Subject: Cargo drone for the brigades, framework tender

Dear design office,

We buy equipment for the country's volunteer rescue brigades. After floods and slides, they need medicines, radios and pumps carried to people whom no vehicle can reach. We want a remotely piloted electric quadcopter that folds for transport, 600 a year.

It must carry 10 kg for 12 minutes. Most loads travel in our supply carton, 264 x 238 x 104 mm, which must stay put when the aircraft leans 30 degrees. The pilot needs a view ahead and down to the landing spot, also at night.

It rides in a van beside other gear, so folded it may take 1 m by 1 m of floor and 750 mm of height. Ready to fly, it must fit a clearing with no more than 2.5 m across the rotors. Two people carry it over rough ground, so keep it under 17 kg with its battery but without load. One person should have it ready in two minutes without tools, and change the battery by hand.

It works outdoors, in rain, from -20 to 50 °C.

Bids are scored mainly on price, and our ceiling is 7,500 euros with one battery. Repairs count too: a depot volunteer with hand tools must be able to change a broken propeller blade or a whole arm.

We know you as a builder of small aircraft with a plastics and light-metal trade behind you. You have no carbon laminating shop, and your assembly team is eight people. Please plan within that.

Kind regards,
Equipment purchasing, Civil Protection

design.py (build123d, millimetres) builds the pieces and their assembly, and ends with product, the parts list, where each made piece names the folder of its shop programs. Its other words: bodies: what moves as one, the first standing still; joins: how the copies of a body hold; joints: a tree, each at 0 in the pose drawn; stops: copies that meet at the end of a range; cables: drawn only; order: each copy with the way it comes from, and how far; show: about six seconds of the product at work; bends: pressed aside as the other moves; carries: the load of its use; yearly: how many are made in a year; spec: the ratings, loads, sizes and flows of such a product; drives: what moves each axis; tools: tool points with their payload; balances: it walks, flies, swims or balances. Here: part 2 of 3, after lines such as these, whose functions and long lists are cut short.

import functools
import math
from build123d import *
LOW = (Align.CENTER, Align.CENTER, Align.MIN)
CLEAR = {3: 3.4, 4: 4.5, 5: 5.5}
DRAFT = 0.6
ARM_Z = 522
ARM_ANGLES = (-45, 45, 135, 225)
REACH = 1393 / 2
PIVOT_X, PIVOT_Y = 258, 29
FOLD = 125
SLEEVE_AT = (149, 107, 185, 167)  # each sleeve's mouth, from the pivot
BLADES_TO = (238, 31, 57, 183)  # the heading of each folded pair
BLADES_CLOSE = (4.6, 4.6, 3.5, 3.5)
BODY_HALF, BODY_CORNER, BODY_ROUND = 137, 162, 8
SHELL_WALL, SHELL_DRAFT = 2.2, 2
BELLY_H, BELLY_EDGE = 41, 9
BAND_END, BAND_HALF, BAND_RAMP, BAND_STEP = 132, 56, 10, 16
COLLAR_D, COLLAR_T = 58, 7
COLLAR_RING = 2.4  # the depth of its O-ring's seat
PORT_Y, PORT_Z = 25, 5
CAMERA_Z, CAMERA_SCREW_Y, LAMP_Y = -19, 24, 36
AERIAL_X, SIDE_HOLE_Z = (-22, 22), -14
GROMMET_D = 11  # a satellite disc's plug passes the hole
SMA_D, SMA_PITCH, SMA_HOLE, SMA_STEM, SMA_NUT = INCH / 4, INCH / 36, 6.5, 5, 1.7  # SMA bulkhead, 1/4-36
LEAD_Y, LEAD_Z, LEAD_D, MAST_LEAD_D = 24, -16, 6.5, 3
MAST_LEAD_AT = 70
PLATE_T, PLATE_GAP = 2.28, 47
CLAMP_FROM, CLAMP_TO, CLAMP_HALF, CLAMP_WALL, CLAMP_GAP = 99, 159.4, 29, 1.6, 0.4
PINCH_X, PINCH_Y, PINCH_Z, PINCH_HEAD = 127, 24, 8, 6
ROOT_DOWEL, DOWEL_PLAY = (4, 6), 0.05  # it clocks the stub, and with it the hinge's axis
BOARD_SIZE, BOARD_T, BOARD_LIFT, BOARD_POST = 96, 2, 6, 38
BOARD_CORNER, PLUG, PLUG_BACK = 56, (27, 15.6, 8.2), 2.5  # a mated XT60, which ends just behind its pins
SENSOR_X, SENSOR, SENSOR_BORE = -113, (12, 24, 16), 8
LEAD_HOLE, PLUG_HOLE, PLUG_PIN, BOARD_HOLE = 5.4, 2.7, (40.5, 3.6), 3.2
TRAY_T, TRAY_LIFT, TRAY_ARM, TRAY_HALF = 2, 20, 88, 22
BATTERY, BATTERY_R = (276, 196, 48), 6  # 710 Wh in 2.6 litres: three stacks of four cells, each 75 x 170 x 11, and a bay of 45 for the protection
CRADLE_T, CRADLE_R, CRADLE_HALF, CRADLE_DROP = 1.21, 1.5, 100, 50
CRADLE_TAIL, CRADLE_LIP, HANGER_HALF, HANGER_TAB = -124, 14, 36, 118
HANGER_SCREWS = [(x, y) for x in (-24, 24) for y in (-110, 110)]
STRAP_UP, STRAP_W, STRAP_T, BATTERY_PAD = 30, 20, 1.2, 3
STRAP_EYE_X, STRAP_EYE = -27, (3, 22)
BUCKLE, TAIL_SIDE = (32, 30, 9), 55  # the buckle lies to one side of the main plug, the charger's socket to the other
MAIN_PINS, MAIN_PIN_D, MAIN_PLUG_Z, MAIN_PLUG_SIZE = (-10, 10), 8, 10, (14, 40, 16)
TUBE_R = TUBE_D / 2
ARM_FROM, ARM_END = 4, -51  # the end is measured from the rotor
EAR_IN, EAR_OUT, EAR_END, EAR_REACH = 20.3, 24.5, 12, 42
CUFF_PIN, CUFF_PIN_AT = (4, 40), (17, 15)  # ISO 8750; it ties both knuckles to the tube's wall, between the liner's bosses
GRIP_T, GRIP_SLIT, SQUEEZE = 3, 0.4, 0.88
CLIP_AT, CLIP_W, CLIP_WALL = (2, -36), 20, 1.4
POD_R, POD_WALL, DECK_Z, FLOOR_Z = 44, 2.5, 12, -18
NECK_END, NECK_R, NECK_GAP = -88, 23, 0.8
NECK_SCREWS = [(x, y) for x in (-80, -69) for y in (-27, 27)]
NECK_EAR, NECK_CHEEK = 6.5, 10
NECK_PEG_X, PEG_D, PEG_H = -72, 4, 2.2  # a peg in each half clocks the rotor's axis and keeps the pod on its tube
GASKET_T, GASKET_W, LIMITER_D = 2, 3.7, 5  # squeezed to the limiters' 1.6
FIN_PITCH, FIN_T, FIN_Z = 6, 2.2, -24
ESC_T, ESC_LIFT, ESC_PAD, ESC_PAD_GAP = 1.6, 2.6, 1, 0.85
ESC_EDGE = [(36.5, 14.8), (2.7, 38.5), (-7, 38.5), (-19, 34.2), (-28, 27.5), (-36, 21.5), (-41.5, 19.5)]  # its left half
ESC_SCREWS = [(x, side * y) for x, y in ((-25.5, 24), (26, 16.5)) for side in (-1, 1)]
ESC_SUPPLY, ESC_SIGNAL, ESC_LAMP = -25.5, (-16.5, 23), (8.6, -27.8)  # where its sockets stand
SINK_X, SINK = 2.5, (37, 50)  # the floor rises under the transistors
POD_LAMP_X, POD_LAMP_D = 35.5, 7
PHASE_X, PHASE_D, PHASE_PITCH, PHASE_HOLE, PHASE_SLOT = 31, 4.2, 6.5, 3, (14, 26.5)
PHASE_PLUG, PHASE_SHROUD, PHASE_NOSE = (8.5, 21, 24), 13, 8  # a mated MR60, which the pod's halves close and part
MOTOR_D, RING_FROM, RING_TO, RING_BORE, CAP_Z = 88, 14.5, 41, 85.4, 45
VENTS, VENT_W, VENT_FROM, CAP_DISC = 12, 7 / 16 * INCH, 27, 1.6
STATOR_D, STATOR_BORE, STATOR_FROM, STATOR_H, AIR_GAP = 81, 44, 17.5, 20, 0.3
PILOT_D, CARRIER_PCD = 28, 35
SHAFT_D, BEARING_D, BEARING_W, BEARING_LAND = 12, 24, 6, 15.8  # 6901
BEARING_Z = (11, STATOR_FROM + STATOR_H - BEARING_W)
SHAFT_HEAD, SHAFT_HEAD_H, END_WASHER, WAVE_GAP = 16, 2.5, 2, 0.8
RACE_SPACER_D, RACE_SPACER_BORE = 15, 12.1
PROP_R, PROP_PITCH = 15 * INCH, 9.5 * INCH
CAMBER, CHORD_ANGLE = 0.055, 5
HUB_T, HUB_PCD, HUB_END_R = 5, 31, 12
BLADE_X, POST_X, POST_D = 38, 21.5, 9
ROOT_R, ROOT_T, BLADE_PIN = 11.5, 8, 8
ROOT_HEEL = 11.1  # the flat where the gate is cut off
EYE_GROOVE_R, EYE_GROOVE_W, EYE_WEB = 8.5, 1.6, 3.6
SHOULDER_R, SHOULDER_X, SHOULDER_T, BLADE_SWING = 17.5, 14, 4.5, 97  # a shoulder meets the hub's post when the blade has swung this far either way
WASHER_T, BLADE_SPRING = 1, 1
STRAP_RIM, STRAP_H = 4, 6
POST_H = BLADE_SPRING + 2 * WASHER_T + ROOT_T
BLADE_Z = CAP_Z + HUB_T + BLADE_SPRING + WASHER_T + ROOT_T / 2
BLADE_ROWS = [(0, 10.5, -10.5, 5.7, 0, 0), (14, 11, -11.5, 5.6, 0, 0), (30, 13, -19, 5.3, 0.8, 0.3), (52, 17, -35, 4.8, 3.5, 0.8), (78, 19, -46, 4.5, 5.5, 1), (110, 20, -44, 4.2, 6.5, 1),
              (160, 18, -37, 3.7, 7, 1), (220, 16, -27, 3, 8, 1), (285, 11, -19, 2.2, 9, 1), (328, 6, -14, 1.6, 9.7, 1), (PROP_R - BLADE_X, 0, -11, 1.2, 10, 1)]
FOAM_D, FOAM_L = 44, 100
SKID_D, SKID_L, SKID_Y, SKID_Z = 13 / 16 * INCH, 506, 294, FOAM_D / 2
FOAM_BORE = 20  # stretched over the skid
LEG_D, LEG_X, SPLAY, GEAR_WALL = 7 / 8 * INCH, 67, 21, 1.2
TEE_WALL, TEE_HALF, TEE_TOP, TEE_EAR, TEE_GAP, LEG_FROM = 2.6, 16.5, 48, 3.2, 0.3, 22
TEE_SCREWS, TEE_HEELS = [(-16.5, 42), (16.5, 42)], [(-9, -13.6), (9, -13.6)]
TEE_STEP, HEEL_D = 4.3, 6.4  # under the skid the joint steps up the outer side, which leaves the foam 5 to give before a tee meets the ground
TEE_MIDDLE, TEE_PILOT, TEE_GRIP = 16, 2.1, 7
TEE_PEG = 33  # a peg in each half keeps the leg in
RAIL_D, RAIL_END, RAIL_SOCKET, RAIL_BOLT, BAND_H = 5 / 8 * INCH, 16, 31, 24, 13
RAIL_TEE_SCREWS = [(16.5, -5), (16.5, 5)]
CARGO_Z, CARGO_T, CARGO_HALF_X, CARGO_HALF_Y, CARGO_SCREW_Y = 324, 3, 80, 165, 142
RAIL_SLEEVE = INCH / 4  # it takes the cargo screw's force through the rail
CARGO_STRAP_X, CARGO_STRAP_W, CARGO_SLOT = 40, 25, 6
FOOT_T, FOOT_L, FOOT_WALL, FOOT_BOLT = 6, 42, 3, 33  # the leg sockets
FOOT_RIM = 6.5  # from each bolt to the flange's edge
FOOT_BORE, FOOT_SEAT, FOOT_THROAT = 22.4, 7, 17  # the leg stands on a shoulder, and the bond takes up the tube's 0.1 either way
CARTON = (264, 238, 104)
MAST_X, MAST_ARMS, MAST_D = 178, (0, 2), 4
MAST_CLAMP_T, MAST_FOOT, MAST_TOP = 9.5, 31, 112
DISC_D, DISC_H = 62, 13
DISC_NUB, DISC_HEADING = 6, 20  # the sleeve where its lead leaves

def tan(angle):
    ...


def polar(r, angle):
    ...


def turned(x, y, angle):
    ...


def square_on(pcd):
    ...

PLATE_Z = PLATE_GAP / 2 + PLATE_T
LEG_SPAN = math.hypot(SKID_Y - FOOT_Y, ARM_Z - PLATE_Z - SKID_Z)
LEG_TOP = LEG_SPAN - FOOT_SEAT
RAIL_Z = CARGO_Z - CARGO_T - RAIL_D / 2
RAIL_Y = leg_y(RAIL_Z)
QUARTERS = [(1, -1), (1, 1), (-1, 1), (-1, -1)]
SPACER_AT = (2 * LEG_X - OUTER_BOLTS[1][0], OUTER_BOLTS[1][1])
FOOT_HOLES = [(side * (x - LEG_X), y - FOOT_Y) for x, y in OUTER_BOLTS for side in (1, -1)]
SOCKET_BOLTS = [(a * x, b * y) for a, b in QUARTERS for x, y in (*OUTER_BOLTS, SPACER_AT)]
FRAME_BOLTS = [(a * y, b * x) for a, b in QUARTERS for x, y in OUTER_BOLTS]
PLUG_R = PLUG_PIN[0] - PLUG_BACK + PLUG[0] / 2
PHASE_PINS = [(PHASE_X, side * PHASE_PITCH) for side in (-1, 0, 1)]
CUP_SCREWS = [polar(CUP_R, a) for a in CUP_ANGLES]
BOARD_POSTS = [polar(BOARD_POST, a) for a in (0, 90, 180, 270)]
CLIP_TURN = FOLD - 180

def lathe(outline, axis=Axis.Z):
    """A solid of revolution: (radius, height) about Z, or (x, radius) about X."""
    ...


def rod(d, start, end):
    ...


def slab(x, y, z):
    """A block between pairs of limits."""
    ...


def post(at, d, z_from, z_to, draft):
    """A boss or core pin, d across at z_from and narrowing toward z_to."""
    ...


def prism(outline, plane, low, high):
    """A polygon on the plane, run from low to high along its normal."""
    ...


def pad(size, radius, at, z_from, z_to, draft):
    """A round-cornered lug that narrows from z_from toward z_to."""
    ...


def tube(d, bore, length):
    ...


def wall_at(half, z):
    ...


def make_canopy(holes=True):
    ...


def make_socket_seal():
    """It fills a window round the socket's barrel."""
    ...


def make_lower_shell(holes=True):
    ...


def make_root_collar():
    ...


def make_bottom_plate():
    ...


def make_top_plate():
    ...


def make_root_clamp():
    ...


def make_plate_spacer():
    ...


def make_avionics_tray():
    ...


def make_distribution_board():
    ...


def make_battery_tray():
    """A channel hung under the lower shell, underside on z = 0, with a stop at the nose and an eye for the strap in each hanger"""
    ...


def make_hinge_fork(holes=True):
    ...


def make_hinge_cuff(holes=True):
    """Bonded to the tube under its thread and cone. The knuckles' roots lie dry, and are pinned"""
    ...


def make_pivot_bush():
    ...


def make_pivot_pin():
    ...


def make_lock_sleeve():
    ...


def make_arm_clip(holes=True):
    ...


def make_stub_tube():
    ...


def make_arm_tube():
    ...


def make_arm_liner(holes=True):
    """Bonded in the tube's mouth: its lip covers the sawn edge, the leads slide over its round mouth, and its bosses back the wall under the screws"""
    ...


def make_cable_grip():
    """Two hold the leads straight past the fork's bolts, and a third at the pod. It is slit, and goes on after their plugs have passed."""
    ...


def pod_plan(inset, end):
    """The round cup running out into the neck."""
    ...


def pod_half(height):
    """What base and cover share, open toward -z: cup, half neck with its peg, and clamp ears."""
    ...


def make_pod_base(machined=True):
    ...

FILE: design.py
def make_pod_cover(machined=True):
    """Built floor up, like the base; it is fitted turned over."""
    half = pod_half(-FLOOR_Z)
    inside, skirt, rise = -FLOOR_Z - POD_WALL, POD_R - 3, ESC_LIFT - ESC_PAD_GAP
    root = -FLOOR_Z - rise - 0.3
    lean = (0.5 - FIN_Z - root) * tan(3)
    blades = [prism([(x - FIN_T / 2, root), (x + FIN_T / 2, root), (x + FIN_T / 2 - lean, -FIN_Z + 0.5), (x - FIN_T / 2 + lean, -FIN_Z + 0.5)], Plane.XZ, -POD_R, POD_R)
              for x in range(-5 * FIN_PITCH, 5 * FIN_PITCH, FIN_PITCH)]
    mound = lathe([(0, root), (skirt - 1, root), (skirt - 1, -FLOOR_Z), (skirt - 14, -FIN_Z), (0, -FIN_Z)])
    with BuildPart() as fins:
        add(blades)
        add(mound, mode=Mode.INTERSECT)
        add([post(at, d, -FIN_Z, -FLOOR_Z, 3) for places, d in ((CUP_SCREWS, 7.5), (ESC_SCREWS, 9)) for at in places], mode=Mode.SUBTRACT)
    with BuildPart() as cover:
        add(half)
        add(pad((SINK[0] + 1.5, SINK[1] + 1.5), 3, (SINK_X, 0), inside + 0.5, inside - rise, 10))
        add(pad((SINK[0] - 1.5, SINK[1] - 4), 2, (SINK_X + 0.5, 0), -FLOOR_Z + 0.5, -FLOOR_Z - rise, 10), mode=Mode.SUBTRACT)
        add(fins.part)
        add([post(at, 6.5, inside + 0.5, inside - ESC_LIFT, 3) for at in ESC_SCREWS])
        if machined:
            add(rod(POD_LAMP_D, (POD_LAMP_X, 0, inside - 1), (POD_LAMP_X, 0, -FLOOR_Z + 1)), mode=Mode.SUBTRACT)
            add([rod(3, (*at, 0), (*at, -FIN_Z)) for at in ESC_SCREWS] + [rod(3, (*at, 0), (*at, NECK_EAR)) for at in NECK_SCREWS], mode=Mode.SUBTRACT)
            add([rod(CLEAR[3], (*at, 0), (*at, -FLOOR_Z)) for at in CUP_SCREWS], mode=Mode.SUBTRACT)
    return cover.part


def gasket_plan():
    outer, inner = pod_plan(0.1, NECK_END), pod_plan(0.1 + GASKET_W, NECK_END)
    with BuildSketch() as plan:
        add(outer)
        add(inner, mode=Mode.SUBTRACT)
        with Locations(CUP_SCREWS):
            Circle(5)
        fillet([v for v in plan.vertices() if any(abs(math.dist((v.X, v.Y), at) - 5) < 0.01 for at in CUP_SCREWS) and math.hypot(v.X, v.Y) < POD_R - 3], 1)
        with Locations(CUP_SCREWS):
            Circle(LIMITER_D / 2, mode=Mode.SUBTRACT)
        with Locations((ARM_END - 8, 0)):
            Rectangle(60, 60, align=(Align.MAX, Align.CENTER), mode=Mode.SUBTRACT)
    return plan.sketch


def make_pod_gasket():
    outline = gasket_plan()
    with BuildPart() as gasket:
        extrude(outline, GASKET_T)
    return gasket.part


def make_phase_grommet():
    """It shuts the deck's slot against rain, and lets the motor's socket float onto its plug."""
    with BuildPart() as grommet:
        with BuildSketch():
            RectangleRounded(PHASE_SLOT[0] + 0.4, PHASE_SLOT[1] + 0.4, 5.2)
            RectangleRounded(PHASE_PLUG[0] - 0.4, PHASE_PLUG[1] - 0.4, 2.8, mode=Mode.SUBTRACT)
        extrude(amount=GRIP_T)
    return grommet.part


def make_speed_controller():
    with BuildPart() as board:
        with BuildSketch():
            Polygon(*ESC_EDGE, *((x, -y) for x, y in ESC_EDGE[::-1]), align=None)
        extrude(amount=ESC_T)
        for places, d in ((ESC_SCREWS, BOARD_HOLE), (PHASE_PINS, PHASE_HOLE), ([(ESC_SUPPLY, side * PLUG_PIN[1]) for side in (1, -1)], PLUG_HOLE)):
            with Locations([(*at, ESC_T) for at in places]):
                Hole(d / 2)
    return board.part


def make_thermal_pad():
    """Ceramic-filled, 3 W/(m K), under the transistors; its underside is self-adhesive."""
    with BuildPart() as sheet:
        with BuildSketch():
            RectangleRounded(*SINK, 2)
        extrude(amount=ESC_PAD)
    return sheet.part


CARRIER_TOP, CARRIER_THREAD, CARRIER_VENT = STATOR_FROM + STATOR_H, 9, 6.5


def carrier_outline():
    seat, waist, stator, pilot, foot = BEARING_D / 2 + 0.01, BEARING_D / 2 - 1.5, STATOR_BORE / 2 - 0.02, PILOT_D / 2 - 0.02, DECK_Z - 2
    outside = [(pilot - 0.4, foot), (pilot, foot + 0.4), (pilot, DECK_Z), (stator + 2, DECK_Z), (stator + 2, STATOR_FROM), (stator, STATOR_FROM), (stator, CARRIER_TOP - 0.6), (stator - 0.6, CARRIER_TOP)]
    ledge = BEARING_Z[1] - WAVE_GAP  # both bearings are bonded; the upper one slides on its spring until the compound sets
    inside = [(seat + 0.4, CARRIER_TOP), (seat, CARRIER_TOP - 0.4), (seat, ledge), (waist, ledge), (waist, BEARING_Z[0] + BEARING_W), (seat, BEARING_Z[0] + BEARING_W), (seat, foot + 0.4), (seat + 0.4, foot)]
    return outside, inside


def make_stator_carrier():
    outside, inside = carrier_outline()
    with BuildPart() as carrier:
        add(lathe(outside + inside))
        add([rod(4, (*at, DECK_Z), (*at, DECK_Z + CARRIER_THREAD + 3)) for at in square_on(CARRIER_PCD)], mode=Mode.SUBTRACT)
        add([rod(CARRIER_VENT, (*turned(*at, 45), DECK_Z), (*turned(*at, 45), CARRIER_TOP)) for at in square_on(CARRIER_PCD)], mode=Mode.SUBTRACT)  # lightening
    return carrier.part


CAP_FOOT, CAP_UNDER = CARRIER_TOP, CARRIER_TOP + 1


def cap_outline():
    r, spigot, bore, web = MOTOR_D / 2, RING_BORE / 2 - 0.02, SHAFT_D / 2, RING_TO - 0.2
    top = [(bore + 0.4, CAP_Z), (r - 0.8, CAP_Z), (r, CAP_Z - 0.8), (r, RING_TO)]
    under = [(spigot, RING_TO), (spigot, CAP_UNDER + 0.3), (spigot - 0.3, CAP_UNDER), (spigot - 1.6, CAP_UNDER), (spigot - 1.6, web), (20, web), (20, CAP_UNDER),
             (BEARING_LAND / 2, CAP_UNDER), (BEARING_LAND / 2, CAP_FOOT), (bore, CAP_FOOT), (bore, CAP_Z - 0.4)]
    return top, under


def make_bell_cap():
    top, under = cap_outline()
    with BuildPart() as cap:
        add(lathe(top + under))
        add([rod(4, (*at, CAP_FOOT), (*at, CAP_Z)) for at in square_on(HUB_PCD)], mode=Mode.SUBTRACT)
        with BuildSketch(Plane.XY.offset(CAP_FOOT)):
            with PolarLocations(VENT_FROM + MOTOR_D / 4, VENTS):
                SlotCenterToCenter(MOTOR_D / 2, VENT_W)
        extrude(amount=CAP_Z - CAP_DISC - CAP_FOOT, mode=Mode.SUBTRACT)
    return cap.part


SHAFT_FOOT, SHAFT_THREAD = BEARING_Z[0] + 0.3, 11  # it ends short, so that its screw clamps the inner rings


def shaft_outline():
    """The journal slips through the bearings, and the seat above it is pressed into the cap."""
    journal, seat, head, top = SHAFT_D / 2 - 0.005, SHAFT_D / 2 + 0.02, SHAFT_HEAD / 2 - 0.02, CAP_Z + SHAFT_HEAD_H
    return [(journal - 0.4, SHAFT_FOOT), (journal, SHAFT_FOOT + 0.4), (journal, CAP_FOOT), (seat, CAP_FOOT + 0.4), (seat, CAP_Z), (head, CAP_Z), (head, top - 0.4), (head - 0.4, top)]


def make_motor_shaft():
    outline = shaft_outline()
    return lathe([*outline, (0, outline[-1][1]), (0, SHAFT_FOOT + SHAFT_THREAD + 3), (2.5, SHAFT_FOOT + SHAFT_THREAD + 3), (2.5, SHAFT_FOOT)])


RACE_SPACER_L = BEARING_Z[1] - BEARING_Z[0] - BEARING_W


def make_bearing_spacer():
    return tube(RACE_SPACER_D, RACE_SPACER_BORE, RACE_SPACER_L)


# ---------------------------------------------------------------- propeller

def dog_bone(end_r, waist, shoulder):
    with BuildSketch() as plan:
        for side in (-1, 1):
            with Locations((side * (BLADE_X + shoulder) / 2, 0)):
                SlotCenterToCenter(BLADE_X - shoulder, 2 * end_r)
        Rectangle(2 * BLADE_X, 2 * waist)
        fillet([v for v in plan.vertices() if abs(abs(v.Y) - waist) < 0.01], 5)
    return plan.sketch


def hub_plan():
    seat = HUB_PCD / math.sqrt(2) / 2 + 5
    with BuildSketch() as plan:
        SlotCenterToCenter(2 * BLADE_X, 2 * HUB_END_R)
        with Locations(square_on(HUB_PCD)):
            Circle(5)
        fillet([v for v in plan.vertices() if abs(abs(v.Y) - HUB_END_R) < 0.01 and abs(v.X) < seat + 1], 3.5)
    return plan.sketch


def make_propeller_hub():
    plan = hub_plan()
    with BuildPart() as hub:
        extrude(plan, HUB_T)
        add([rod(POST_D, (x, 0, HUB_T), (x, 0, HUB_T + POST_H)) for x in (-POST_X, POST_X)])
        holes = [((0, 0), SHAFT_HEAD), *((at, CLEAR[4]) for at in square_on(HUB_PCD)), *(((s * x, 0), d) for s in (-1, 1) for x, d in ((POST_X, 5), (BLADE_X, BLADE_PIN - 0.02)))]
        add([rod(d, (*at, 0), (*at, HUB_T + POST_H)) for at, d in holes], mode=Mode.SUBTRACT)
    return hub.part


def strap_plans():
    return dog_bone(HUB_END_R, 8, BLADE_X - 6), dog_bone(HUB_END_R - 3.5, 5.5, BLADE_X - 6)


PIN_L = 20
STRAP_SOCKET = PIN_L - HUB_T - POST_H + 0.3


def make_hub_strap():
    rim, rib = strap_plans()
    with BuildPart() as strap:
        extrude(rim, STRAP_RIM)
        extrude(rib, STRAP_H)
        add([rod(d, (s * x, 0, 0), (s * x, 0, depth)) for s in (-1, 1) for x, d, depth in ((POST_X, CLEAR[5], STRAP_H), (BLADE_X, BLADE_PIN + 0.1, STRAP_SOCKET))], mode=Mode.SUBTRACT)
    return strap.part


def blade_stations(count=26):
    """The rows, eased into evenly spaced stations that never overshoot them."""
    rows = BLADE_ROWS
    rates = [[(v - u) / (b[0] - a[0]) for u, v in zip(a, b)] for a, b in zip(rows, rows[1:])]
    slopes = [rates[0], *([2 * p * q / (p + q) if p * q > 0 else 0 for p, q in zip(a, b)] for a, b in zip(rates, rates[1:])), rates[-1]]
    stations = []
    for i in range(count):
        x = rows[-1][0] * i / (count - 1)
        k = max(n for n in range(len(rows) - 1) if rows[n][0] <= x)
        h = rows[k + 1][0] - rows[k][0]
        t = (x - rows[k][0]) / h
        stations.append([(1 + 2 * t) * (1 - t) ** 2 * a + t * (1 - t) ** 2 * h * p + t * t * (3 - 2 * t) * b + t * t * (t - 1) * h * q for a, b, p, q in zip(rows[k], rows[k + 1], slopes[k], slopes[k + 1])])
    return stations


def camber_point(station, s, hand):
    """The point of the mean line at the share s of the chord, from the leading edge."""
    x, lead, trail, _, rise, share = station
    y = lead + (trail - lead) * s
    slope = PROP_PITCH / (2 * math.pi * (x + BLADE_X)) + tan(CHORD_ANGLE)
    return Vector(x, hand * y, rise + share * (y * slope + 4 * CAMBER * (lead - trail) * s * (1 - s)))


def aerofoil(station, hand):
    """A cambered section with a blunt trailing edge, which fills out into a flat shank at the root."""
    thick, share = station[3], station[5]

    def half(s):
        wing = 5 * (0.2969 * math.sqrt(s) - 0.126 * s - 0.3516 * s ** 2 + 0.2843 * s ** 3 - 0.1036 * s ** 4)
        return thick * (share * wing + (1 - share) * 0.5 * (1 - abs(2 * s - 1) ** 3) ** 0.5) * (1 - 0.7 / thick * s) + 0.35 * s

    steps = [(1 - math.cos(math.pi * k / 9)) / 2 for k in range(10)]
    points = [camber_point(station, s, hand) + Vector(0, 0, side * half(s)) for side, run in ((1, steps[::-1]), (-1, steps[1:])) for s in run]
    return Wire([Edge.make_spline(points, parameters=list(range(len(points)))), Edge.make_line(points[-1], points[0])])


def blade_shoulders():
    """Their backs lie on the lines that touch the hub's post at each end of the swing."""
    x, y = polar(SHOULDER_R, 180 - BLADE_SWING - math.degrees(math.asin(POST_D / 2 / (BLADE_X - POST_X))))
    with BuildPart() as shoulders:
        with BuildSketch() as plan:
            Polygon((0, 0), (x, -y), (SHOULDER_X, 1 - y), (SHOULDER_X, y - 1), (x, y), align=None)
            fillet(plan.vertices().group_by(Axis.X)[-1], 2.5)
        extrude(amount=SHOULDER_T / 2, both=True, taper=1)
    return shoulders.part


def blade(hand):
    wing, shoulders = Solid.make_loft([aerofoil(station, hand) for station in blade_stations()]), blade_shoulders()
    r, bore, t = ROOT_R, BLADE_PIN / 2 + 0.1, ROOT_T / 2
    inner, outer = EYE_GROOVE_R - EYE_GROOVE_W / 2, EYE_GROOVE_R + EYE_GROOVE_W / 2
    groove = lathe([(inner, t), (inner + 0.1, EYE_WEB / 2), (outer - 0.1, EYE_WEB / 2), (outer, t)])
    with BuildPart() as part:
        # The eye is cored by a ring from each face, along its stress: the blade's 1870 N at 3840 rpm give 54 MPa beside the bore, a third of what it bears at 50 C
        add(lathe([(0, -t), (r - 0.1, -t), (r, 0), (r - 0.1, t), (0, t)]).rotate(Axis.Z, 180))
        add(shoulders)
        add(wing)
        add(prism([(-r, -t), (0.05 - ROOT_HEEL, -t), (-ROOT_HEEL, 0), (0.05 - ROOT_HEEL, t), (-r, t), (-2 * r, 0)], Plane.XZ, -r, r), mode=Mode.SUBTRACT)
        add(lathe([(0, -t), (bore + 0.05, -t), (bore, 0), (bore + 0.05, t), (0, t)]).rotate(Axis.Z, 180), mode=Mode.SUBTRACT)
        add([groove.rotate(Axis.Y, angle) for angle in (0, 180)], mode=Mode.SUBTRACT)
    return part.part


def make_blade_ccw():
    return blade(1)


def make_blade_cw():
    return blade(-1)


# ---------------------------------------------------------------- landing gear

def half_pipe(d, start, end, angle):
    """Half a cylinder above z = 0 along a line at that angle from +x, its ends drafted."""
    lean = d * tan(1)
    with BuildPart() as pipe:
        add(rod(d, (start - 1, 0, 0), (end + 1, 0, 0)))
        add(prism([(start, 0), (end, 0), (end - lean, d), (start + lean, d)], Plane.XZ, -d, d), mode=Mode.INTERSECT)
    return pipe.part.rotate(Axis.Z, angle)


def tee_holes(places, height, d):
    return [post(at, d + 2 * height * tan(DRAFT), 0, height, DRAFT) for at in places]


TEE_BOSS, HEEL_SEAT = 10, TEE_STEP + TEE_EAR


def tee_step(reach):
    """What the outer half leaves free under the skid."""
    return prism([(-reach, -1), (0, -1), (-1, TEE_STEP + TEE_GAP), (-reach, TEE_STEP + TEE_GAP)], Plane.YZ, -reach, reach)


def skid_tee_cores(inner):
    """The seats of skid and leg, the pockets beside the middle boss, and the screw holes."""
    hole = TEE_PILOT if inner else CLEAR[3]
    pockets = half_pipe(2 * (TEE_BOSS - TEE_WALL), SKID_D / 2 + TEE_WALL - 0.2, LEG_FROM - TEE_WALL, 90) - prism([(-3.2, 0), (3.2, 0), (3.5, 12), (-3.5, 12)], Plane.XZ, -30, 30)
    heels = [pin.moved(Pos(0, 0, -TEE_STEP if inner else 0)) for pin in tee_holes(TEE_HEELS, HEEL_SEAT, hole)]
    return [*pockets.solids(), rod(SKID_D, (-60, 0, 0), (60, 0, 0)), half_pipe(LEG_D, LEG_FROM - 0.2, 2 * TEE_TOP, 90), *heels,
            *tee_holes(TEE_SCREWS, TEE_GRIP if inner else TEE_EAR, hole), *tee_holes([(0, TEE_MIDDLE)], TEE_BOSS + 1, hole)]


def skid_tee(inner):
    """The skid along x, the leg along y. The screws form their thread in the inner half's bosses."""
    leg, skid, cores = LEG_D + 2 * TEE_WALL, SKID_D + 2 * TEE_WALL, skid_tee_cores(inner)
    (heel_x, heel_y), heel_r = TEE_HEELS[1], HEEL_D / 2 + 0.1
    with BuildPart() as tee:
        add([half_pipe(skid, -TEE_HALF, TEE_HALF, 0), half_pipe(leg, LEG_FROM - TEE_WALL, TEE_TOP, 90), half_pipe(2 * TEE_BOSS, 0, LEG_FROM, 90)])
        add(pad((2 * TEE_SCREWS[1][0] + 8, 9), 4, (0, TEE_SCREWS[1][1]), 0, TEE_EAR, 1))
        add(pad((2 * (heel_x + heel_r), 12), heel_r, (0, heel_y - heel_r + 6), 0, TEE_EAR if inner else HEEL_SEAT, 1))
        add(post((0, TEE_MIDDLE), 7.6, 0, TEE_BOSS + 1, 1))
        if inner:
            add([post(at, 6.8, 0, TEE_GRIP, 1) for at in TEE_SCREWS])
        add(slab((-30, 30), (-30, 60), (-1, TEE_GAP)), mode=Mode.SUBTRACT)  # the screws close this gap on the tubes
        if inner:
            add([post(at, HEEL_D, 2 * TEE_GAP, TEE_GAP - TEE_STEP, 1) for at in TEE_HEELS])
        else:
            add(tee_step(30), mode=Mode.SUBTRACT)
        add(cores, mode=Mode.SUBTRACT)
        add(post((0, TEE_PEG), PEG_D, LEG_D / 2 + 0.3, LEG_D / 2 - PEG_H, 2))
    return tee.part


def make_skid_tee_outer():
    return skid_tee(False)


def make_skid_tee_inner():
    return skid_tee(True)


RAIL_BOSS = RAIL_D / 2 + TEE_WALL + 1.5


def rail_tee_cores(hand):
    """The seats of leg and rail, and the screw holes."""
    angle, screws = 180 + hand * SPLAY, (TEE_GRIP, TEE_PILOT) if hand > 0 else (TEE_EAR, CLEAR[3])
    return [rod(LEG_D, (0, -60, 0), (0, 60, 0)), rod(RAIL_D, (0, 0, 0), (*polar(3 * RAIL_SOCKET, angle), 0)), *tee_holes(RAIL_TEE_SCREWS, *screws), *tee_holes([polar(RAIL_BOLT, angle)], RAIL_BOSS, CLEAR[3])]


def rail_tee(hand):
    """The leg along y with the ear toward +x; the rail leaves level on the other side."""
    angle = 180 + hand * SPLAY
    bolt, cores = polar(RAIL_BOLT, angle), rail_tee_cores(hand)
    with BuildPart() as tee:
        add([half_pipe(LEG_D + 2 * TEE_WALL, -BAND_H, BAND_H, 90), half_pipe(RAIL_D + 2 * TEE_WALL, 4, RAIL_SOCKET, angle)])
        add([pad((12, 18), 4, (RAIL_TEE_SCREWS[0][0] - 2, 0), 0, TEE_EAR, 1), post(bolt, 7.6, 0, RAIL_BOSS, 1)])
        if hand > 0:
            add([post(at, 6.8, 0, TEE_GRIP, 1) for at in RAIL_TEE_SCREWS])
        add(cores, mode=Mode.SUBTRACT)
        add(slab((-50, 30), (-40, 40), (-1, TEE_GAP)), mode=Mode.SUBTRACT)
    return tee.part


def make_rail_tee_left():
    return rail_tee(1)


def make_rail_tee_right():
    return rail_tee(-1)


FOOT_FACE = Plane.XY.rotated((-SPLAY, 0, 0))
FOOT_PAD = LEG_D / 2 + FOOT_WALL + 2.5


def socket_cores():
    """The throat above the shoulder, and the bore as it is cast, with its lead-in."""
    r = FOOT_BORE / 2
    bore = lathe([(0, -FOOT_L), (r + 0.8, -FOOT_L), (r - 0.3, 1.6 - FOOT_L), (r - 0.8, -FOOT_SEAT), (0, -FOOT_SEAT)])
    return post((0, 0), FOOT_THROAT + 0.8, 8, -FOOT_SEAT, 1.5), bore


def make_leg_socket(machined=True):
    """The leg runs down -z."""
    squash = math.cos(math.radians(SPLAY))
    back, front = FOOT_HOLES[0], FOOT_HOLES[2]
    inner, outer = back[1] * squash - FOOT_RIM, front[1] * squash + FOOT_RIM
    with BuildSketch(Plane.XY.offset(15)) as plan:
        Polygon((abs(back[0]) + 4, inner), (abs(front[0]) + 8, outer), (-abs(front[0]) - 8, outer), (-abs(back[0]) - 4, inner), align=None)
        fillet(plan.vertices(), 5)
    layer = slab((-50, 50), (-50, 50), (-FOOT_T, 0)).moved(FOOT_FACE.location)
    above = slab((-50, 50), (-50, 50), (0, 40)).moved(FOOT_FACE.location)
    with BuildPart() as socket:
        extrude(plan.sketch, 35, dir=(0, 0, -1), taper=1.5)
        add(layer, mode=Mode.INTERSECT)
        add(post((0, 0), LEG_D + 2 * FOOT_WALL + 2 * (FOOT_L + 8) * tan(1), 8, -FOOT_L, 1))
        add(pad((2 * FOOT_PAD + 1.4, 10), 1.5, (0, 0), 5, -FOOT_L, 1))
        add([above, *socket_cores()], mode=Mode.SUBTRACT)
        if machined:
            add([rod(FOOT_BORE, (0, 0, -FOOT_L), (0, 0, -FOOT_SEAT)), rod(CLEAR[4], (-30, 0, -FOOT_BOLT), (30, 0, -FOOT_BOLT))], mode=Mode.SUBTRACT)
            add([rod(4, (*at, 1), (*at, -FOOT_T - 1)).moved(FOOT_FACE.location) for at in FOOT_HOLES], mode=Mode.SUBTRACT)
    return socket.part


def make_leg():
    """From the skid's axis upward."""
    with BuildPart() as leg:
        add(tube(LEG_D, LEG_D - 2 * GEAR_WALL, LEG_TOP - LEG_FROM).moved(Pos(0, 0, LEG_FROM)))
        add(rod(CLEAR[4], (-20, 0, LEG_SPAN - FOOT_BOLT), (20, 0, LEG_SPAN - FOOT_BOLT)), mode=Mode.SUBTRACT)
        add(rod(CLEAR[PEG_D], (0, -20, TEE_PEG), (0, 20, TEE_PEG)), mode=Mode.SUBTRACT)
    return leg.part


def make_skid():
    return tube(SKID_D, SKID_D - 2 * GEAR_WALL, SKID_L)


def make_foam_sleeve():
    return tube(FOAM_D, FOAM_BORE, FOAM_L)


def make_cross_rail():
    half = RAIL_Y - RAIL_END
    with BuildPart() as rail:
        add(rod(RAIL_D, (0, -half, 0), (0, half, 0)))
        add(rod(RAIL_D - 2 * GEAR_WALL, (0, -half, 0), (0, half, 0)), mode=Mode.SUBTRACT)
        for side in (-1, 1):
            add(rod(CLEAR[3], (-10, side * (RAIL_Y - RAIL_BOLT), 0), (10, side * (RAIL_Y - RAIL_BOLT), 0)), mode=Mode.SUBTRACT)
            add(rod(RAIL_SLEEVE + 0.15, (0, side * CARGO_SCREW_Y, -10), (0, side * CARGO_SCREW_Y, 10)), mode=Mode.SUBTRACT)
    return rail.part


def make_cargo_plate():
    with BuildPart() as plate:
        with BuildSketch() as plan:
            Rectangle(2 * CARGO_HALF_X, 2 * (RAIL_Y - RAIL_SOCKET - 1))
            Rectangle(2 * (LEG_X - RAIL_BOSS - 1), 2 * CARGO_HALF_Y)
            fillet(plan.vertices(), 4)
            with Locations([(a * LEG_X, b * CARGO_SCREW_Y) for a, b in QUARTERS]):
                Circle(CLEAR[4] / 2, mode=Mode.SUBTRACT)
            with GridLocations(80, 120, 2, 2):
                SlotOverall(30, 6, rotation=90, mode=Mode.SUBTRACT)  # for small loads, strapped lengthwise
            with GridLocations(2 * CARGO_STRAP_X, CARTON[1] + CARGO_SLOT, 2, 2):
                SlotCenterToCenter(CARGO_STRAP_W, CARGO_SLOT, mode=Mode.SUBTRACT)
        extrude(amount=CARGO_T)
    return plate.part


# ---------------------------------------------------------------- masts

MAST_PINCH, MAST_EAR, MAST_SLIT, MAST_SOCKET = -26.5, 6, 1, 8


def mast_clamp_plan():
    with BuildSketch() as plan:
        Circle(TUBE_R + 2.4)
        with Locations((0, (MAST_FOOT + MAST_PINCH - 4.5) / 2)):
            RectangleRounded(2 * MAST_EAR, MAST_FOOT - MAST_PINCH + 4.5, 1.5)
        fillet([v for v in plan.vertices() if abs(math.hypot(v.X, v.Y) - TUBE_R - 2.4) < 0.01 and abs(v.X) < 10], 3.5)
        Circle(TUBE_R, mode=Mode.SUBTRACT)
    return plan.sketch


def make_mast_clamp():
    plan, mid = mast_clamp_plan(), MAST_CLAMP_T / 2
    with BuildPart() as clamp:
        extrude(plan, MAST_CLAMP_T)
        add(slab((-MAST_SLIT / 2, MAST_SLIT / 2), (-40, 0), (0, MAST_CLAMP_T)), mode=Mode.SUBTRACT)
        add([rod(MAST_D + 0.1, (0, MAST_FOOT, mid), (0, MAST_FOOT - MAST_SOCKET, mid)), rod(CLEAR[3], (0, MAST_PINCH, mid), (10, MAST_PINCH, mid)), rod(3, (0, MAST_PINCH, mid), (-10, MAST_PINCH, mid))], mode=Mode.SUBTRACT)
    return clamp.part


def mast_plate_outline():
    return [(MAST_D / 2 + 0.05, -10), (3.7, -10), (4, -9.7), (4, -2), (12, -2), (12, 0), (MAST_D / 2 + 0.05, 0)]


def make_mast_plate():
    return lathe(mast_plate_outline())


# ---------------------------------------------------------------- bought parts

def screw(kind, d, length):
    """ISO 4762 cap or ISO 7380 button head, bearing face on z = 0."""
    r, tip = d / 2, 0.12 * d
    if kind == "cap":
        head, height, key = {3: 2.75, 4: 3.5, 5: 4.25}[d], d, {3: 2.5, 4: 3, 5: 4}[d]
        crown = [(head, 0.9 * height), (0.9 * head, height)]
    else:
        head, height, key = 0.95 * d, 0.55 * d, {3: 2, 4: 2.5, 5: 3}[d]
        crown = [(head, 0.15 * height), (0.9 * head, 0.42 * height), (0.7 * head, 0.75 * height), (0.42 * head, height)]
    with BuildPart() as part:
        add(lathe([(0, -length), (r - tip, -length), (r, tip - length), (r, 0), (head, 0), *crown, (0, height)]))
        with BuildSketch(Plane.XY.offset(height)):
            RegularPolygon(key / 2, 6, major_radius=False)
        extrude(amount=-0.55 * height, mode=Mode.SUBTRACT)
    return part.part


def tapping_screw(length):
    """2.9 pan head for plastics."""
    with BuildPart() as part:
        add(lathe([(0, -length), (0.3, -length), (1.45, 2.32 - length), (1.45, 0), (2.75, 0), (2.75, 1.39), (1.8, 2.41), (0, 2.41)]))
        add([slab((-x, x), (-y, y), (1.1, 3)) for x, y in ((1.4, 0.3), (0.3, 1.4))], mode=Mode.SUBTRACT)
    return part.part


def locknut(d):
    flats, hexagon, height = {3: (5.5, 2.4, 4), 4: (7, 3.2, 5), 5: (8, 4.7, 6.2)}[d]
    with BuildPart() as nut:
        with BuildSketch():
            RegularPolygon(flats / 2, 6, major_radius=False)
        extrude(amount=hexagon)
        add(lathe([(0, hexagon), (0.47 * flats, hexagon), (0.4 * flats, height), (0, height)]))
        add(rod(d, (0, 0, 0), (0, 0, height)), mode=Mode.SUBTRACT)
    return nut.part


def dowel(d, length):
    return lathe([(0, 0), (0.4 * d, 0), (d / 2, 0.1 * d), (d / 2, length - 0.1 * d), (0.4 * d, length), (0, length)])


def coiled_pin(d, length, wall=0.75):
    r = d / 2
    return lathe([(r - wall, 0), (r - 0.2, 0), (r, 1.1), (r, length - 1.1), (r - 0.2, length), (r - wall, length)])


def hexagon_nut(flats, d, height):
    with BuildPart() as nut:
        with BuildSketch():
            RegularPolygon(flats / 2, 6, major_radius=False)
            Circle(d / 2, mode=Mode.SUBTRACT)
        extrude(amount=height)
    return nut.part


def wave_spring(d, bore, gap):
    """A wave washer, bent a little higher than its gap."""
    crest, t, r = gap + 0.2, 0.3, d / 2
    line = [(r * n / 8, (crest - t) * (1 - math.cos(math.pi * n / 6)) / 2) for n in range(-9, 10)]
    with BuildPart() as spring:
        with BuildSketch(Plane.XZ):
            with BuildLine():
                under, over = (Spline([(x, z + lift) for x, z in line]) for lift in (0, t))
                for end in (0, 1):
                    Line(under @ end, over @ end)
            make_face()
        extrude(amount=r + 1, both=True)
        add(tube(d, bore, crest + 2).moved(Pos(0, 0, -1)), mode=Mode.INTERSECT)
    return spring.part


def make_stator():
    """36 wound teeth on a laminated yoke."""
    r, yoke = STATOR_D / 2, STATOR_BORE / 2 + 5
    with BuildPart() as stator:
        with BuildSketch(Plane.XY.offset(STATOR_FROM)):
            Circle(r)
            Circle(r - 1.2, mode=Mode.SUBTRACT)
            with PolarLocations(r, 36, 5):
                Rectangle(4, 1.6, mode=Mode.SUBTRACT)
            with PolarLocations((r + yoke) / 2 - 0.6, 36):
                Rectangle(r - yoke, 2.6)
            Circle(yoke)
            Circle(STATOR_BORE / 2, mode=Mode.SUBTRACT)
        extrude(amount=STATOR_H)
        with BuildSketch(Plane.XY.offset(STATOR_FROM - 2.5)):
            with PolarLocations(0, 36):
                Polygon((yoke + 0.8, -2.1), (r - 1.8, -3), (r - 1.8, 3), (yoke + 0.8, 2.1), align=None)
        extrude(amount=STATOR_H + 5)
    return stator.part


def make_magnet_ring():
    """42 magnets in a steel ring."""
    with BuildPart() as ring:
        add(tube(MOTOR_D, RING_BORE, RING_TO - RING_FROM).moved(Pos(0, 0, RING_FROM)))
        with BuildSketch(Plane.XY.offset(STATOR_FROM)):
            with PolarLocations(STATOR_D / 2 + AIR_GAP, 42):
                Rectangle(2.2, 4.8, align=(Align.MIN, Align.CENTER))
        extrude(amount=STATOR_H)
    return ring.part


def case(size, radius):
    """A round-edged housing that stands on z = 0."""
    with BuildPart() as part:
        with BuildSketch():
            RectangleRounded(size[0], size[1], radius)
        extrude(amount=size[2])
        chamfer(part.faces().sort_by(Axis.Z)[-1].edges(), min(radius / 3, size[2] / 4))
    return part.part


CAMERA_AXIS, CAMERA_HEAD_D, CAMERA_HEAD_W, CAMERA_LENS = 16, 24, 30, 14
DOWN_LAMP_X, DOWN_LAMP_Z = 18, -18  # the seats of the lower windows; their light passes ahead of tray and carton


def make_camera_case():
    """Back on x = 0: a bridge over the head, between two lamp barrels, each with a second lamp that shines down."""
    down = lathe([(0, 0), (11.5, 0), (11.5, DOWN_LAMP_Z - 1), (10, DOWN_LAMP_Z - 1), (9.5, DOWN_LAMP_Z), (0, DOWN_LAMP_Z)]).moved(Pos(DOWN_LAMP_X, 0, 0))
    barrel = lathe([(0, 0), (0, 15), (27, 15), (31, 12.5), (31, 10), (30, 9.5), (30, 0)], Axis.X)
    bridge = prism([(-LAMP_Y, -14), (LAMP_Y, -14), (LAMP_Y, 11), (26, 13), (21, 18), (-21, 18), (-26, 13), (-LAMP_Y, 11)], Plane.YZ, 0, 24)
    with BuildPart() as camera:
        add([bridge, *(lamp.moved(Pos(0, y, 0)) for lamp in (barrel, down) for y in (-LAMP_Y, LAMP_Y))])
        add(slab((3, 40), (-CAMERA_HEAD_W / 2 - 0.3, CAMERA_HEAD_W / 2 + 0.3), (-20, 13)), mode=Mode.SUBTRACT)
        add(rod(6, (CAMERA_AXIS, -19, 0), (CAMERA_AXIS, 19, 0)), mode=Mode.SUBTRACT)
        add([rod(3, (0, y, 0), (8, y, 0)) for y in (-CAMERA_SCREW_Y, CAMERA_SCREW_Y)], mode=Mode.SUBTRACT)
    return camera.part


def make_camera_head():
    with BuildPart() as head:
        add([rod(CAMERA_HEAD_D, (0, -CAMERA_HEAD_W / 2, 0), (0, CAMERA_HEAD_W / 2, 0)), rod(5.9, (0, -18.8, 0), (0, 18.8, 0))])
        add(lathe([(0, 0), (0, 8), (CAMERA_LENS + 1, 8), (CAMERA_LENS + 1, 6), (CAMERA_LENS, 5.5), (CAMERA_LENS, 0)], Axis.X))
    return head.part


def make_safety_button():
    """A status lamp with a button in its face."""
    with BuildPart() as part:
        add([case((18, 26, 7), 4), rod(12, (0, 0, 6), (0, 0, 9))])
    return part.part


def make_satellite_disc():
    r = DISC_D / 2
    with BuildPart() as disc:
        Cylinder(r, DISC_H, align=LOW)
        fillet(disc.edges().filter_by(GeomType.CIRCLE), 4.5)
        add(lathe([(19, DISC_H), (19.5, DISC_H - 0.5), (20, DISC_H)]), mode=Mode.SUBTRACT)
        add(lathe([(r - 2, 0), (r - 2, 2.8), (r + DISC_NUB, 2.1), (r + DISC_NUB, 0)], Axis.X).moved(Pos(0, 0, DISC_H / 2)))
    return disc.part


def make_aerial():
    """A whip along z on an elbow, whose stem goes through the wall along -y."""
    whip = lathe([(0, 0), (3, 0), (3, 18), (1.6, 24), (1.4, 98), (0, 99)])
    with BuildPart() as aerial:
        add([rod(SMA_D, (0, -SMA_STEM, 0), (0, 0, 0)), rod(9.5, (0, 0, 0), (0, 1.5, 0)), rod(7, (0, 0, 0), (0, 10, 0)), whip.moved(Pos(0, 6, 0))])
    return aerial.part


def grommet(hole, bore):
    r, t = hole / 2, SHELL_WALL / 2 + 0.1
    return lathe([(bore / 2, -t - 1.5), (r + 1.8, -t - 1.5), (r + 1.8, -t), (r, -t), (r, t), (r + 1.8, t), (r + 1.8, t + 1.5), (bore / 2, t + 1.5)])


def make_lead_tie():
    """Drawn tight on a main lead behind its grommet, it takes the pull of unplugging."""
    with BuildPart() as tie:
        add([tube(LEAD_D + 2.2, LEAD_D, 2.5), slab((-2.2, 2.2), (LEAD_D / 2 + 0.2, LEAD_D / 2 + 4), (0, 2.5))])
    return tie.part


def make_current_sensor():
    """The plus lead passes through it."""
    with BuildPart() as sensor:
        add(case(SENSOR, 2))
        add(rod(SENSOR_BORE, (-SENSOR[0], 0, LEAD_Z + PLATE_GAP / 2), (SENSOR[0], 0, LEAD_Z + PLATE_GAP / 2)), mode=Mode.SUBTRACT)
    return sensor.part


def phase_shell(inset, low, high):
    """Rounder at one end than at the other, which keys it."""
    with BuildPart() as shell:
        with BuildSketch(Plane.XY.offset(low)) as plan:
            Rectangle(PHASE_PLUG[0] - 2 * inset, PHASE_PLUG[1] - 2 * inset)
            ends = plan.vertices().group_by(Axis.Y)
            fillet(ends[0], 3.8 - inset)
            fillet(plan.vertices().group_by(Axis.Y)[-1], 2.4 - inset)
        extrude(amount=high - low)
    return shell.part


def make_motor_plug():
    """The half that stands on the controller."""
    room = phase_shell(0.7, PHASE_SHROUD - PHASE_NOSE, PHASE_SHROUD)
    with BuildPart() as plug:
        add(phase_shell(0, 0, PHASE_SHROUD))
        add(room, mode=Mode.SUBTRACT)
    return plug.part

def make_motor_socket():
    """The half on the stator's leads."""
    with BuildPart() as socket:
        add([phase_shell(0.8, PHASE_SHROUD - PHASE_NOSE, PHASE_SHROUD), phase_shell(0, PHASE_SHROUD, PHASE_PLUG[2])])
        chamfer(socket.faces().sort_by(Axis.Z)[0].edges(), 0.6)
    return socket.part


def make_battery():
    """At its tail: the main contacts, and the socket through which the charger reads cells and thermistor."""
    tail = -BATTERY[0] / 2
    with BuildPart() as pack:
        add(case(BATTERY, BATTERY_R))
        add([rod(MAIN_PIN_D, (tail, y, MAIN_PLUG_Z), (tail + 12, y, MAIN_PLUG_Z)) for y in MAIN_PINS], mode=Mode.SUBTRACT)
        add(slab((tail, tail + 8), (-TAIL_SIDE - 14, 14 - TAIL_SIDE), (MAIN_PLUG_Z - 4, MAIN_PLUG_Z + 4)), mode=Mode.SUBTRACT)
    return pack.part


def make_main_plug():
    with BuildPart() as plug:
        add(case(MAIN_PLUG_SIZE, 3))
        add([rod(MAIN_PIN_D, (0, y, 0), (0, y, MAIN_PLUG_SIZE[2])) for y in MAIN_PINS], mode=Mode.SUBTRACT)
    return plug.part


def make_battery_strap():
    """Sewn into the tray's eyes, it runs round the pack's tail, where a hand reaches its buckle, and draws the pack onto the pad at the nose"""
    t, half, tail, bar = STRAP_T, BATTERY[1] / 2, -BATTERY[0] / 2, STRAP_EYE_X - STRAP_EYE[0] / 2
    wall, seam = CRADLE_HALF + CRADLE_T, -HANGER_HALF - 4
    with BuildPart() as strap:
        with BuildSketch():
            RectangleRounded(BATTERY[0] + 2 * t, BATTERY[1] + 2 * t, BATTERY_R + t)
            RectangleRounded(BATTERY[0], BATTERY[1], BATTERY_R, mode=Mode.SUBTRACT)
            with Locations((bar, 0)):
                Rectangle(BATTERY[0], 2 * wall, align=(Align.MIN, Align.CENTER), mode=Mode.SUBTRACT)
            for grow, mode in ((t, Mode.ADD), (0, Mode.SUBTRACT)):
                with Locations([((bar + seam) / 2, side * (half + t + wall) / 2) for side in (1, -1)]):
                    Rectangle(bar - seam + 2 * grow, wall - half - t + 2 * grow, mode=mode)
        extrude(amount=STRAP_W / 2, both=True)
        add(case((STRAP_W + 5, *BUCKLE[1:]), 3).moved(Pos(tail - t, TAIL_SIDE, 0) * Rot(0, -90, 0)))
    return strap.part


def make_battery_pad():
    """It lines the tray's stop."""
    with BuildPart() as sheet:
        with BuildSketch():
            RectangleRounded(2 * HANGER_HALF - 2, CRADLE_LIP - CRADLE_T - CRADLE_R, 2)
        extrude(amount=BATTERY_PAD)
    return sheet.part


def make_cargo_strap():
    """Over the load and down through the plate, whose underside is z = 0."""
    width, height = CARTON[1], CARGO_T + CARTON[2]
    with BuildPart() as strap:
        with BuildSketch(Plane.YZ):
            with Locations((0, height / 2)):
                RectangleRounded(width + 2 * STRAP_T, height + 2 * STRAP_T, STRAP_T)
                Rectangle(width, height, mode=Mode.SUBTRACT)
        extrude(amount=CARGO_STRAP_W / 2, both=True)
        add(case(BUCKLE, 3).moved(Pos(0, 0, -STRAP_T) * Rot(180, 0, 0)))
    return strap.part


# ---------------------------------------------------------------- places

def aim(at, z_dir, x_dir=None):
    return Plane(at, x_dir=x_dir, z_dir=z_dir).location


OVER = Rot(180, 0, 0)
ALONG = Plane.YZ.location  # z along an arm
BODY = Pos(0, 0, ARM_Z)
STUBS = [BODY * Rot(0, 0, a) for a in ARM_ANGLES]
FORKS = [stub * Pos(PIVOT_X, 0, 0) for stub in STUBS]
ARMS = [fork * Pos(0, PIVOT_Y, 0) * Rot(0, 0, FOLD) * Pos(0, -PIVOT_Y, 0) for fork in FORKS]
SLEEVES = [arm * ALONG * Pos(0, 0, x) for arm, x in zip(ARMS, SLEEVE_AT)]
CLIPS = [fork * Pos(*CLIP_AT, 0) * Rot(0, 0, CLIP_TURN) * Rot(90, 0, 0) for fork in FORKS]
PODS = [arm * Pos(REACH - PIVOT_X, 0, 0) for arm in ARMS]
ROTORS = [Pos(pod.position) * Rot(0, 0, heading - 90) for pod, heading in zip(PODS, BLADES_TO)]
PINS = [[rotor * Pos(side * BLADE_X, 0, 0) for side in (1, -1)] for rotor in ROTORS]
BLADES = [[pin * Pos(0, 0, BLADE_Z) * Rot(0, 0, 90 + side * close) for pin, side in zip(pins, (1, -1))] for pins, close in zip(PINS, BLADES_CLOSE)]
ALL_PINS = [pin for pins in PINS for pin in pins]
STRAP_Z = CAP_Z + HUB_T + POST_H
ESC_Z = FLOOR_Z + POD_WALL + ESC_LIFT
ESC_TOP = ESC_Z + ESC_T
MASTS = [STUBS[k] * Pos(MAST_X, 0, 0) for k in MAST_ARMS]
DISCS = [Pos(mast.position) * Pos(0, 0, MAST_TOP) * Rot(0, 0, DISC_HEADING) for mast in MASTS]
POD_PLUG_X = ESC_SUPPLY + PLUG_BACK - PLUG[0] / 2

# A leg's frame stands on the skid's axis, with z up the leg and y outward
LEGS = [Pos(a * LEG_X, b * SKID_Y, SKID_Z) * Rot(0, 0, 90 - 90 * b) * Rot(SPLAY, 0, 0) for a, b in QUARTERS]
FEET = [leg * Pos(0, 0, LEG_SPAN) for leg in LEGS]
TEES = [leg * aim((0, 0, 0), (0, 1, 0), (-1, 0, 0)) for leg in LEGS]
RAIL_TEES = [leg * aim((0, 0, (RAIL_Z - SKID_Z) / math.cos(math.radians(SPLAY))), (1, 0, 0), (0, 1, 0)) for leg in LEGS]
SKIDS = [Pos(0, y, SKID_Z) * ALONG for y in (-SKID_Y, SKID_Y)]
CARGO_SCREWS = [Pos(a * LEG_X, b * CARGO_SCREW_Y, CARGO_Z) for a, b in QUARTERS]

BOARD_Z = -PLATE_GAP / 2 + BOARD_LIFT
TRAY_Z = BOARD_Z + BOARD_T + TRAY_LIFT
TRAY = BODY * Pos(0, 0, TRAY_Z + TRAY_T)
CRADLE = BODY * Pos(0, 0, -BELLY_H - CRADLE_DROP)
CAMERA = BODY * Pos(wall_at(BAND_END, CAMERA_Z), 0, CAMERA_Z) * Rot(0, SHELL_DRAFT, 0)
LAMPS = [CAMERA * at for at in (*(ALONG * Pos(y, 0, 30) for y in (-LAMP_Y, LAMP_Y)), *(Pos(DOWN_LAMP_X, y, DOWN_LAMP_Z) * OVER for y in (-LAMP_Y, LAMP_Y)))]
TAIL = BODY * Rot(0, 0, 180) * Pos(wall_at(BAND_END, CAMERA_Z), 0, CAMERA_Z) * Rot(0, 90 + SHELL_DRAFT, 0)
SIDE_MID = wall_at(BODY_HALF, SIDE_HOLE_Z) - SHELL_WALL / 2
GROMMETS = [BODY * aim((-MAST_LEAD_AT, SIDE_MID, SIDE_HOLE_Z), (0, 1, 0)), BODY * aim((SIDE_MID, -MAST_LEAD_AT, SIDE_HOLE_Z), (1, 0, 0))]
AERIALS = [BODY * Pos(x, wall_at(BODY_HALF, SIDE_HOLE_Z), SIDE_HOLE_Z) * Rot(-SHELL_DRAFT, 0, 0) * Rot(0, lean, 0) for x, lean in zip(AERIAL_X, (13, 180))]
LEAD_GROMMETS = [BODY * aim((SHELL_WALL / 2 - wall_at(BAND_END, LEAD_Z), y, LEAD_Z), (-1, 0, 0)) for y in (-LEAD_Y, LEAD_Y)]
PACK = CRADLE * Pos(0, 0, CRADLE_T)
MAIN_PLUG = PACK * Pos(-BATTERY[0] / 2, 0, MAIN_PLUG_Z) * Rot(0, -90, 0)

if __name__ == "__main__":
    root_clamp, root_collar, plate_spacer = make_root_clamp(), make_root_collar(), make_plate_spacer()
    stub_tube, arm_tube, fork, cuff, clip = make_stub_tube(), make_arm_tube(), make_hinge_fork(), make_hinge_cuff(), make_arm_clip()
    pivot_pin, pivot_bush, sleeve, o_ring = make_pivot_pin(), make_pivot_bush(), make_lock_sleeve(), Torus(TUBE_R + 1, 1)
    pod_base, pod_cover, controller, thermal_pad = make_pod_base(), make_pod_cover(), make_speed_controller(), make_thermal_pad()
    carrier, stator, magnet_ring, bell_cap, shaft = make_stator_carrier(), make_stator(), make_magnet_ring(), make_bell_cap(), make_motor_shaft()
    outer_ring, inner_ring = tube(BEARING_D, BEARING_LAND + 0.4, BEARING_W), tube(BEARING_LAND, SHAFT_D, BEARING_W)
    hub, hub_strap, blade_ccw, blade_cw, blade_pin = make_propeller_hub(), make_hub_strap(), make_blade_ccw(), make_blade_cw(), dowel(BLADE_PIN, PIN_L)
    leg_socket, leg, skid, foam, rail = make_leg_socket(), make_leg(), make_skid(), make_foam_sleeve(), make_cross_rail()
    tee_outer, tee_inner, rail_tee_left, rail_tee_right = make_skid_tee_outer(), make_skid_tee_inner(), make_rail_tee_left(), make_rail_tee_right()
    gasket, race_spacer, short_screw, long_screw = make_pod_gasket(), make_bearing_spacer(), tapping_screw(9.5), tapping_screw(22)
    mast_clamp, mast_plate, disc, mast_rod = make_mast_clamp(), make_mast_plate(), make_satellite_disc(), rod(MAST_D, (0, 0, MAST_FOOT - MAST_SOCKET), (0, 0, MAST_TOP))
    pod_lamp = lathe([(0, 0), (POD_LAMP_D / 2, 0), (POD_LAMP_D / 2, -POD_WALL), (4.8, -POD_WALL), (4.8, -3.1), (3, -3.8), (0, -4)])
    standoff, board_spacer, arm_plug, aerial, strap = hexagon_nut(5.5, 3, TRAY_LIFT), hexagon_nut(5.5, 3, BOARD_LIFT), case(PLUG, 1.5), make_aerial(), make_cargo_strap()
    wall_grommet, lead_grommet, lamp_window = grommet(GROMMET_D, MAST_LEAD_D), grommet(GROMMET_D, LEAD_D), lathe([(0, 0), (9.4, 0), (9.4, 0.6), (5, 1.6), (0, 2)])
    blade_washer, blade_spring, preload = tube(22, 8.2, WASHER_T), wave_spring(16, BLADE_PIN + 0.4, BLADE_SPRING), wave_spring(BEARING_D - 0.2, 19.6, WAVE_GAP)
    end_washer, pin_washer, cable_grip, contact = tube(15, 5.3, END_WASHER), tube(10, 5.3, 1), make_cable_grip(), rod(MAIN_PIN_D, (0, 0, -10), (0, 0, MAIN_PLUG_SIZE[2]))
    limiter, phase_grommet, lead_tie, liner, root_dowel = tube(LIMITER_D, 3.2, 2 * NECK_GAP), make_phase_grommet(), make_lead_tie(), make_arm_liner(), dowel(*ROOT_DOWEL)
    motor_plug, motor_socket, socket_seal, rail_sleeve, washer4 = make_motor_plug(), make_motor_socket(), make_socket_seal(), tube(RAIL_SLEEVE, 4.3, RAIL_D), tube(9, 4.3, 0.8)
    nut3, nut4, nut5, aerial_nut = locknut(3), locknut(4), locknut(5), hexagon_nut(8, SMA_D, SMA_NUT)
    cap = functools.cache(lambda d, length: screw("cap", d, length))
    button = functools.cache(lambda d, length: screw("button", d, length))
    cuff_pin = coiled_pin(*CUFF_PIN)
    ear_seat = EAR_OUT - (-CLIP_AT[1] - 3.8) * tan(DRAFT)

    assembly = Compound(children=[
        BODY * Pos(0, 0, -PLATE_Z) * make_bottom_plate(),  # Bottom plate-1
        BODY * Pos(0, 0, PLATE_GAP / 2) * make_top_plate(),  # Top plate-1
        BODY * make_canopy(),  # Canopy-1
        BODY * make_lower_shell(),  # Lower shell-1
        *[stub * Pos(CLAMP_FROM, 0, 0) * turn * root_clamp for stub in STUBS for turn in (OVER, Rot())],  # Root clamp
        *[stub * turn * Pos(PINCH_X, PINCH_Y, PINCH_Z) * cap(3, 16) for stub in STUBS for turn in (OVER, Rot())],  # Pinch screw, thread lock
        *[stub * turn * Pos(PINCH_X, 0, PLATE_GAP / 2 - ROOT_DOWEL[1]) * root_dowel for stub in STUBS for turn in (OVER, Rot())],  # Root dowel
        *[BODY * Pos(a * SPACER_AT[0], b * SPACER_AT[1], -PLATE_GAP / 2) * plate_spacer for a, b in QUARTERS],  # Plate spacer
        *[BODY * Pos(*at, PLATE_Z) * cap(4, 60) for at in FRAME_BOLTS],  # Frame bolt
        *[BODY * Pos(*at, -PLATE_Z) * OVER * nut4 for at in FRAME_BOLTS],  # Frame nut
        *[BODY * Pos(*at, PLATE_Z) * cap(4, 60) for at in SOCKET_BOLTS],  # Socket bolt, thread lock
        *[stub * ALONG * Pos(0, 0, BODY_CORNER) * root_collar for stub in STUBS],  # Root collar
        *[stub * ALONG * Pos(0, 0, BODY_CORNER + COLLAR_RING / 2) * o_ring for stub in STUBS],  # Collar ring
        *[stub * ALONG * Pos(y, PORT_Z, BODY_CORNER + COLLAR_T) * button(3, 16) for stub in STUBS for y in (-PORT_Y, PORT_Y)],  # Collar screw, nylon patch

        *[BODY * Pos(*at, -PLATE_GAP / 2) * board_spacer for at in BOARD_POSTS],  # Board spacer
        BODY * Pos(0, 0, BOARD_Z) * make_distribution_board(),  # Distribution board-1
        *[stub * Pos(PLUG_R, 0, BOARD_Z + BOARD_T) * arm_plug for stub in STUBS],  # Arm plug
        *[BODY * Pos(*at, BOARD_Z + BOARD_T) * standoff for at in BOARD_POSTS],  # Standoff
        *[BODY * Pos(*at, -PLATE_Z) * OVER * button(3, 16) for at in BOARD_POSTS],  # Board screw, thread lock
        BODY * Pos(0, 0, TRAY_Z) * make_avionics_tray(),  # Avionics tray-1
        *[TRAY * Pos(*at) * button(3, 8) for at in BOARD_POSTS],  # Tray screw, thread lock
        TRAY * case((54, 39, 15), 4),  # Flight controller-1
        TRAY * Pos(-65, 0) * case((40, 30, 12), 3),  # Power module-1
        TRAY * Pos(0, 65) * case((36, 42, 14), 3),  # Receiver-1
        BODY * Pos(SENSOR_X, LEAD_Y, -PLATE_GAP / 2) * make_current_sensor(),  # Current sensor-1
        CAMERA * make_camera_case(),  # Camera-1
        CAMERA * Pos(CAMERA_AXIS, 0, 0) * make_camera_head(),  # Camera head-1
        CAMERA * Pos(CAMERA_AXIS, 0, 0) * rod(10.8, (CAMERA_LENS, 0, 0), (CAMERA_LENS + 0.8, 0, 0)),  # Camera lens-1
        *[at * lamp_window for at in LAMPS],  # Lamp window
        *[CAMERA * ALONG * Pos(y, 0, -SHELL_WALL) * OVER * button(3, 8) for y in (-CAMERA_SCREW_Y, CAMERA_SCREW_Y)],  # Camera screw, nylon patch
        TAIL * make_safety_button(),  # Safety button-1
        *[at * wall_grommet for at in GROMMETS],  # Grommet
        *[at * lead_grommet for at in LEAD_GROMMETS],  # Lead grommet
        *[aim(at.position, (1, 0, 0), (0, 1, 0)) * Pos(0, 0, SHELL_WALL / 2 + 1.6) * lead_tie for at in LEAD_GROMMETS],  # Lead tie
        *[at * aerial for at in AERIALS],  # Aerial
        *[at * aim((0, -SHELL_WALL, 0), (0, -1, 0)) * aerial_nut for at in AERIALS],  # Aerial nut
        *[mast * ALONG * Pos(0, 0, -MAST_CLAMP_T / 2) * mast_clamp for mast in MASTS],  # Mast clamp
        *[mast * aim((0, MAST_EAR, MAST_PINCH), (0, 1, 0)) * cap(3, 12) for mast in MASTS],  # Mast screw, thread lock
        *[mast * mast_rod for mast in MASTS],  # Mast rod
        *[mast * Pos(0, 0, MAST_TOP) * mast_plate for mast in MASTS],  # Mast plate
        *[at * disc for at in DISCS],  # Satellite disc

        CRADLE * make_battery_tray(),  # Battery tray-1
        *[BODY * Pos(*at, -PLATE_GAP / 2) * cap(4, 25) for at in HANGER_SCREWS],  # Hanger screw
        *[BODY * Pos(*at, -BELLY_H - CRADLE_T) * OVER * nut4 for at in HANGER_SCREWS],  # Hanger nut
        CRADLE * ALONG * Pos(0, (CRADLE_LIP + CRADLE_T + CRADLE_R) / 2, BATTERY[0] / 2) * make_battery_pad(),  # Battery pad-1
        PACK * make_battery(),  # Battery-1
        MAIN_PLUG * make_main_plug(),  # Main plug-1
        *[MAIN_PLUG * Pos(0, y, 0) * contact for y in MAIN_PINS],  # Main plug contact
        CRADLE * Pos(0, 0, STRAP_UP) * make_battery_strap(),  # Battery strap-1

        *[at * stub_tube for at in FORKS],  # Stub tube
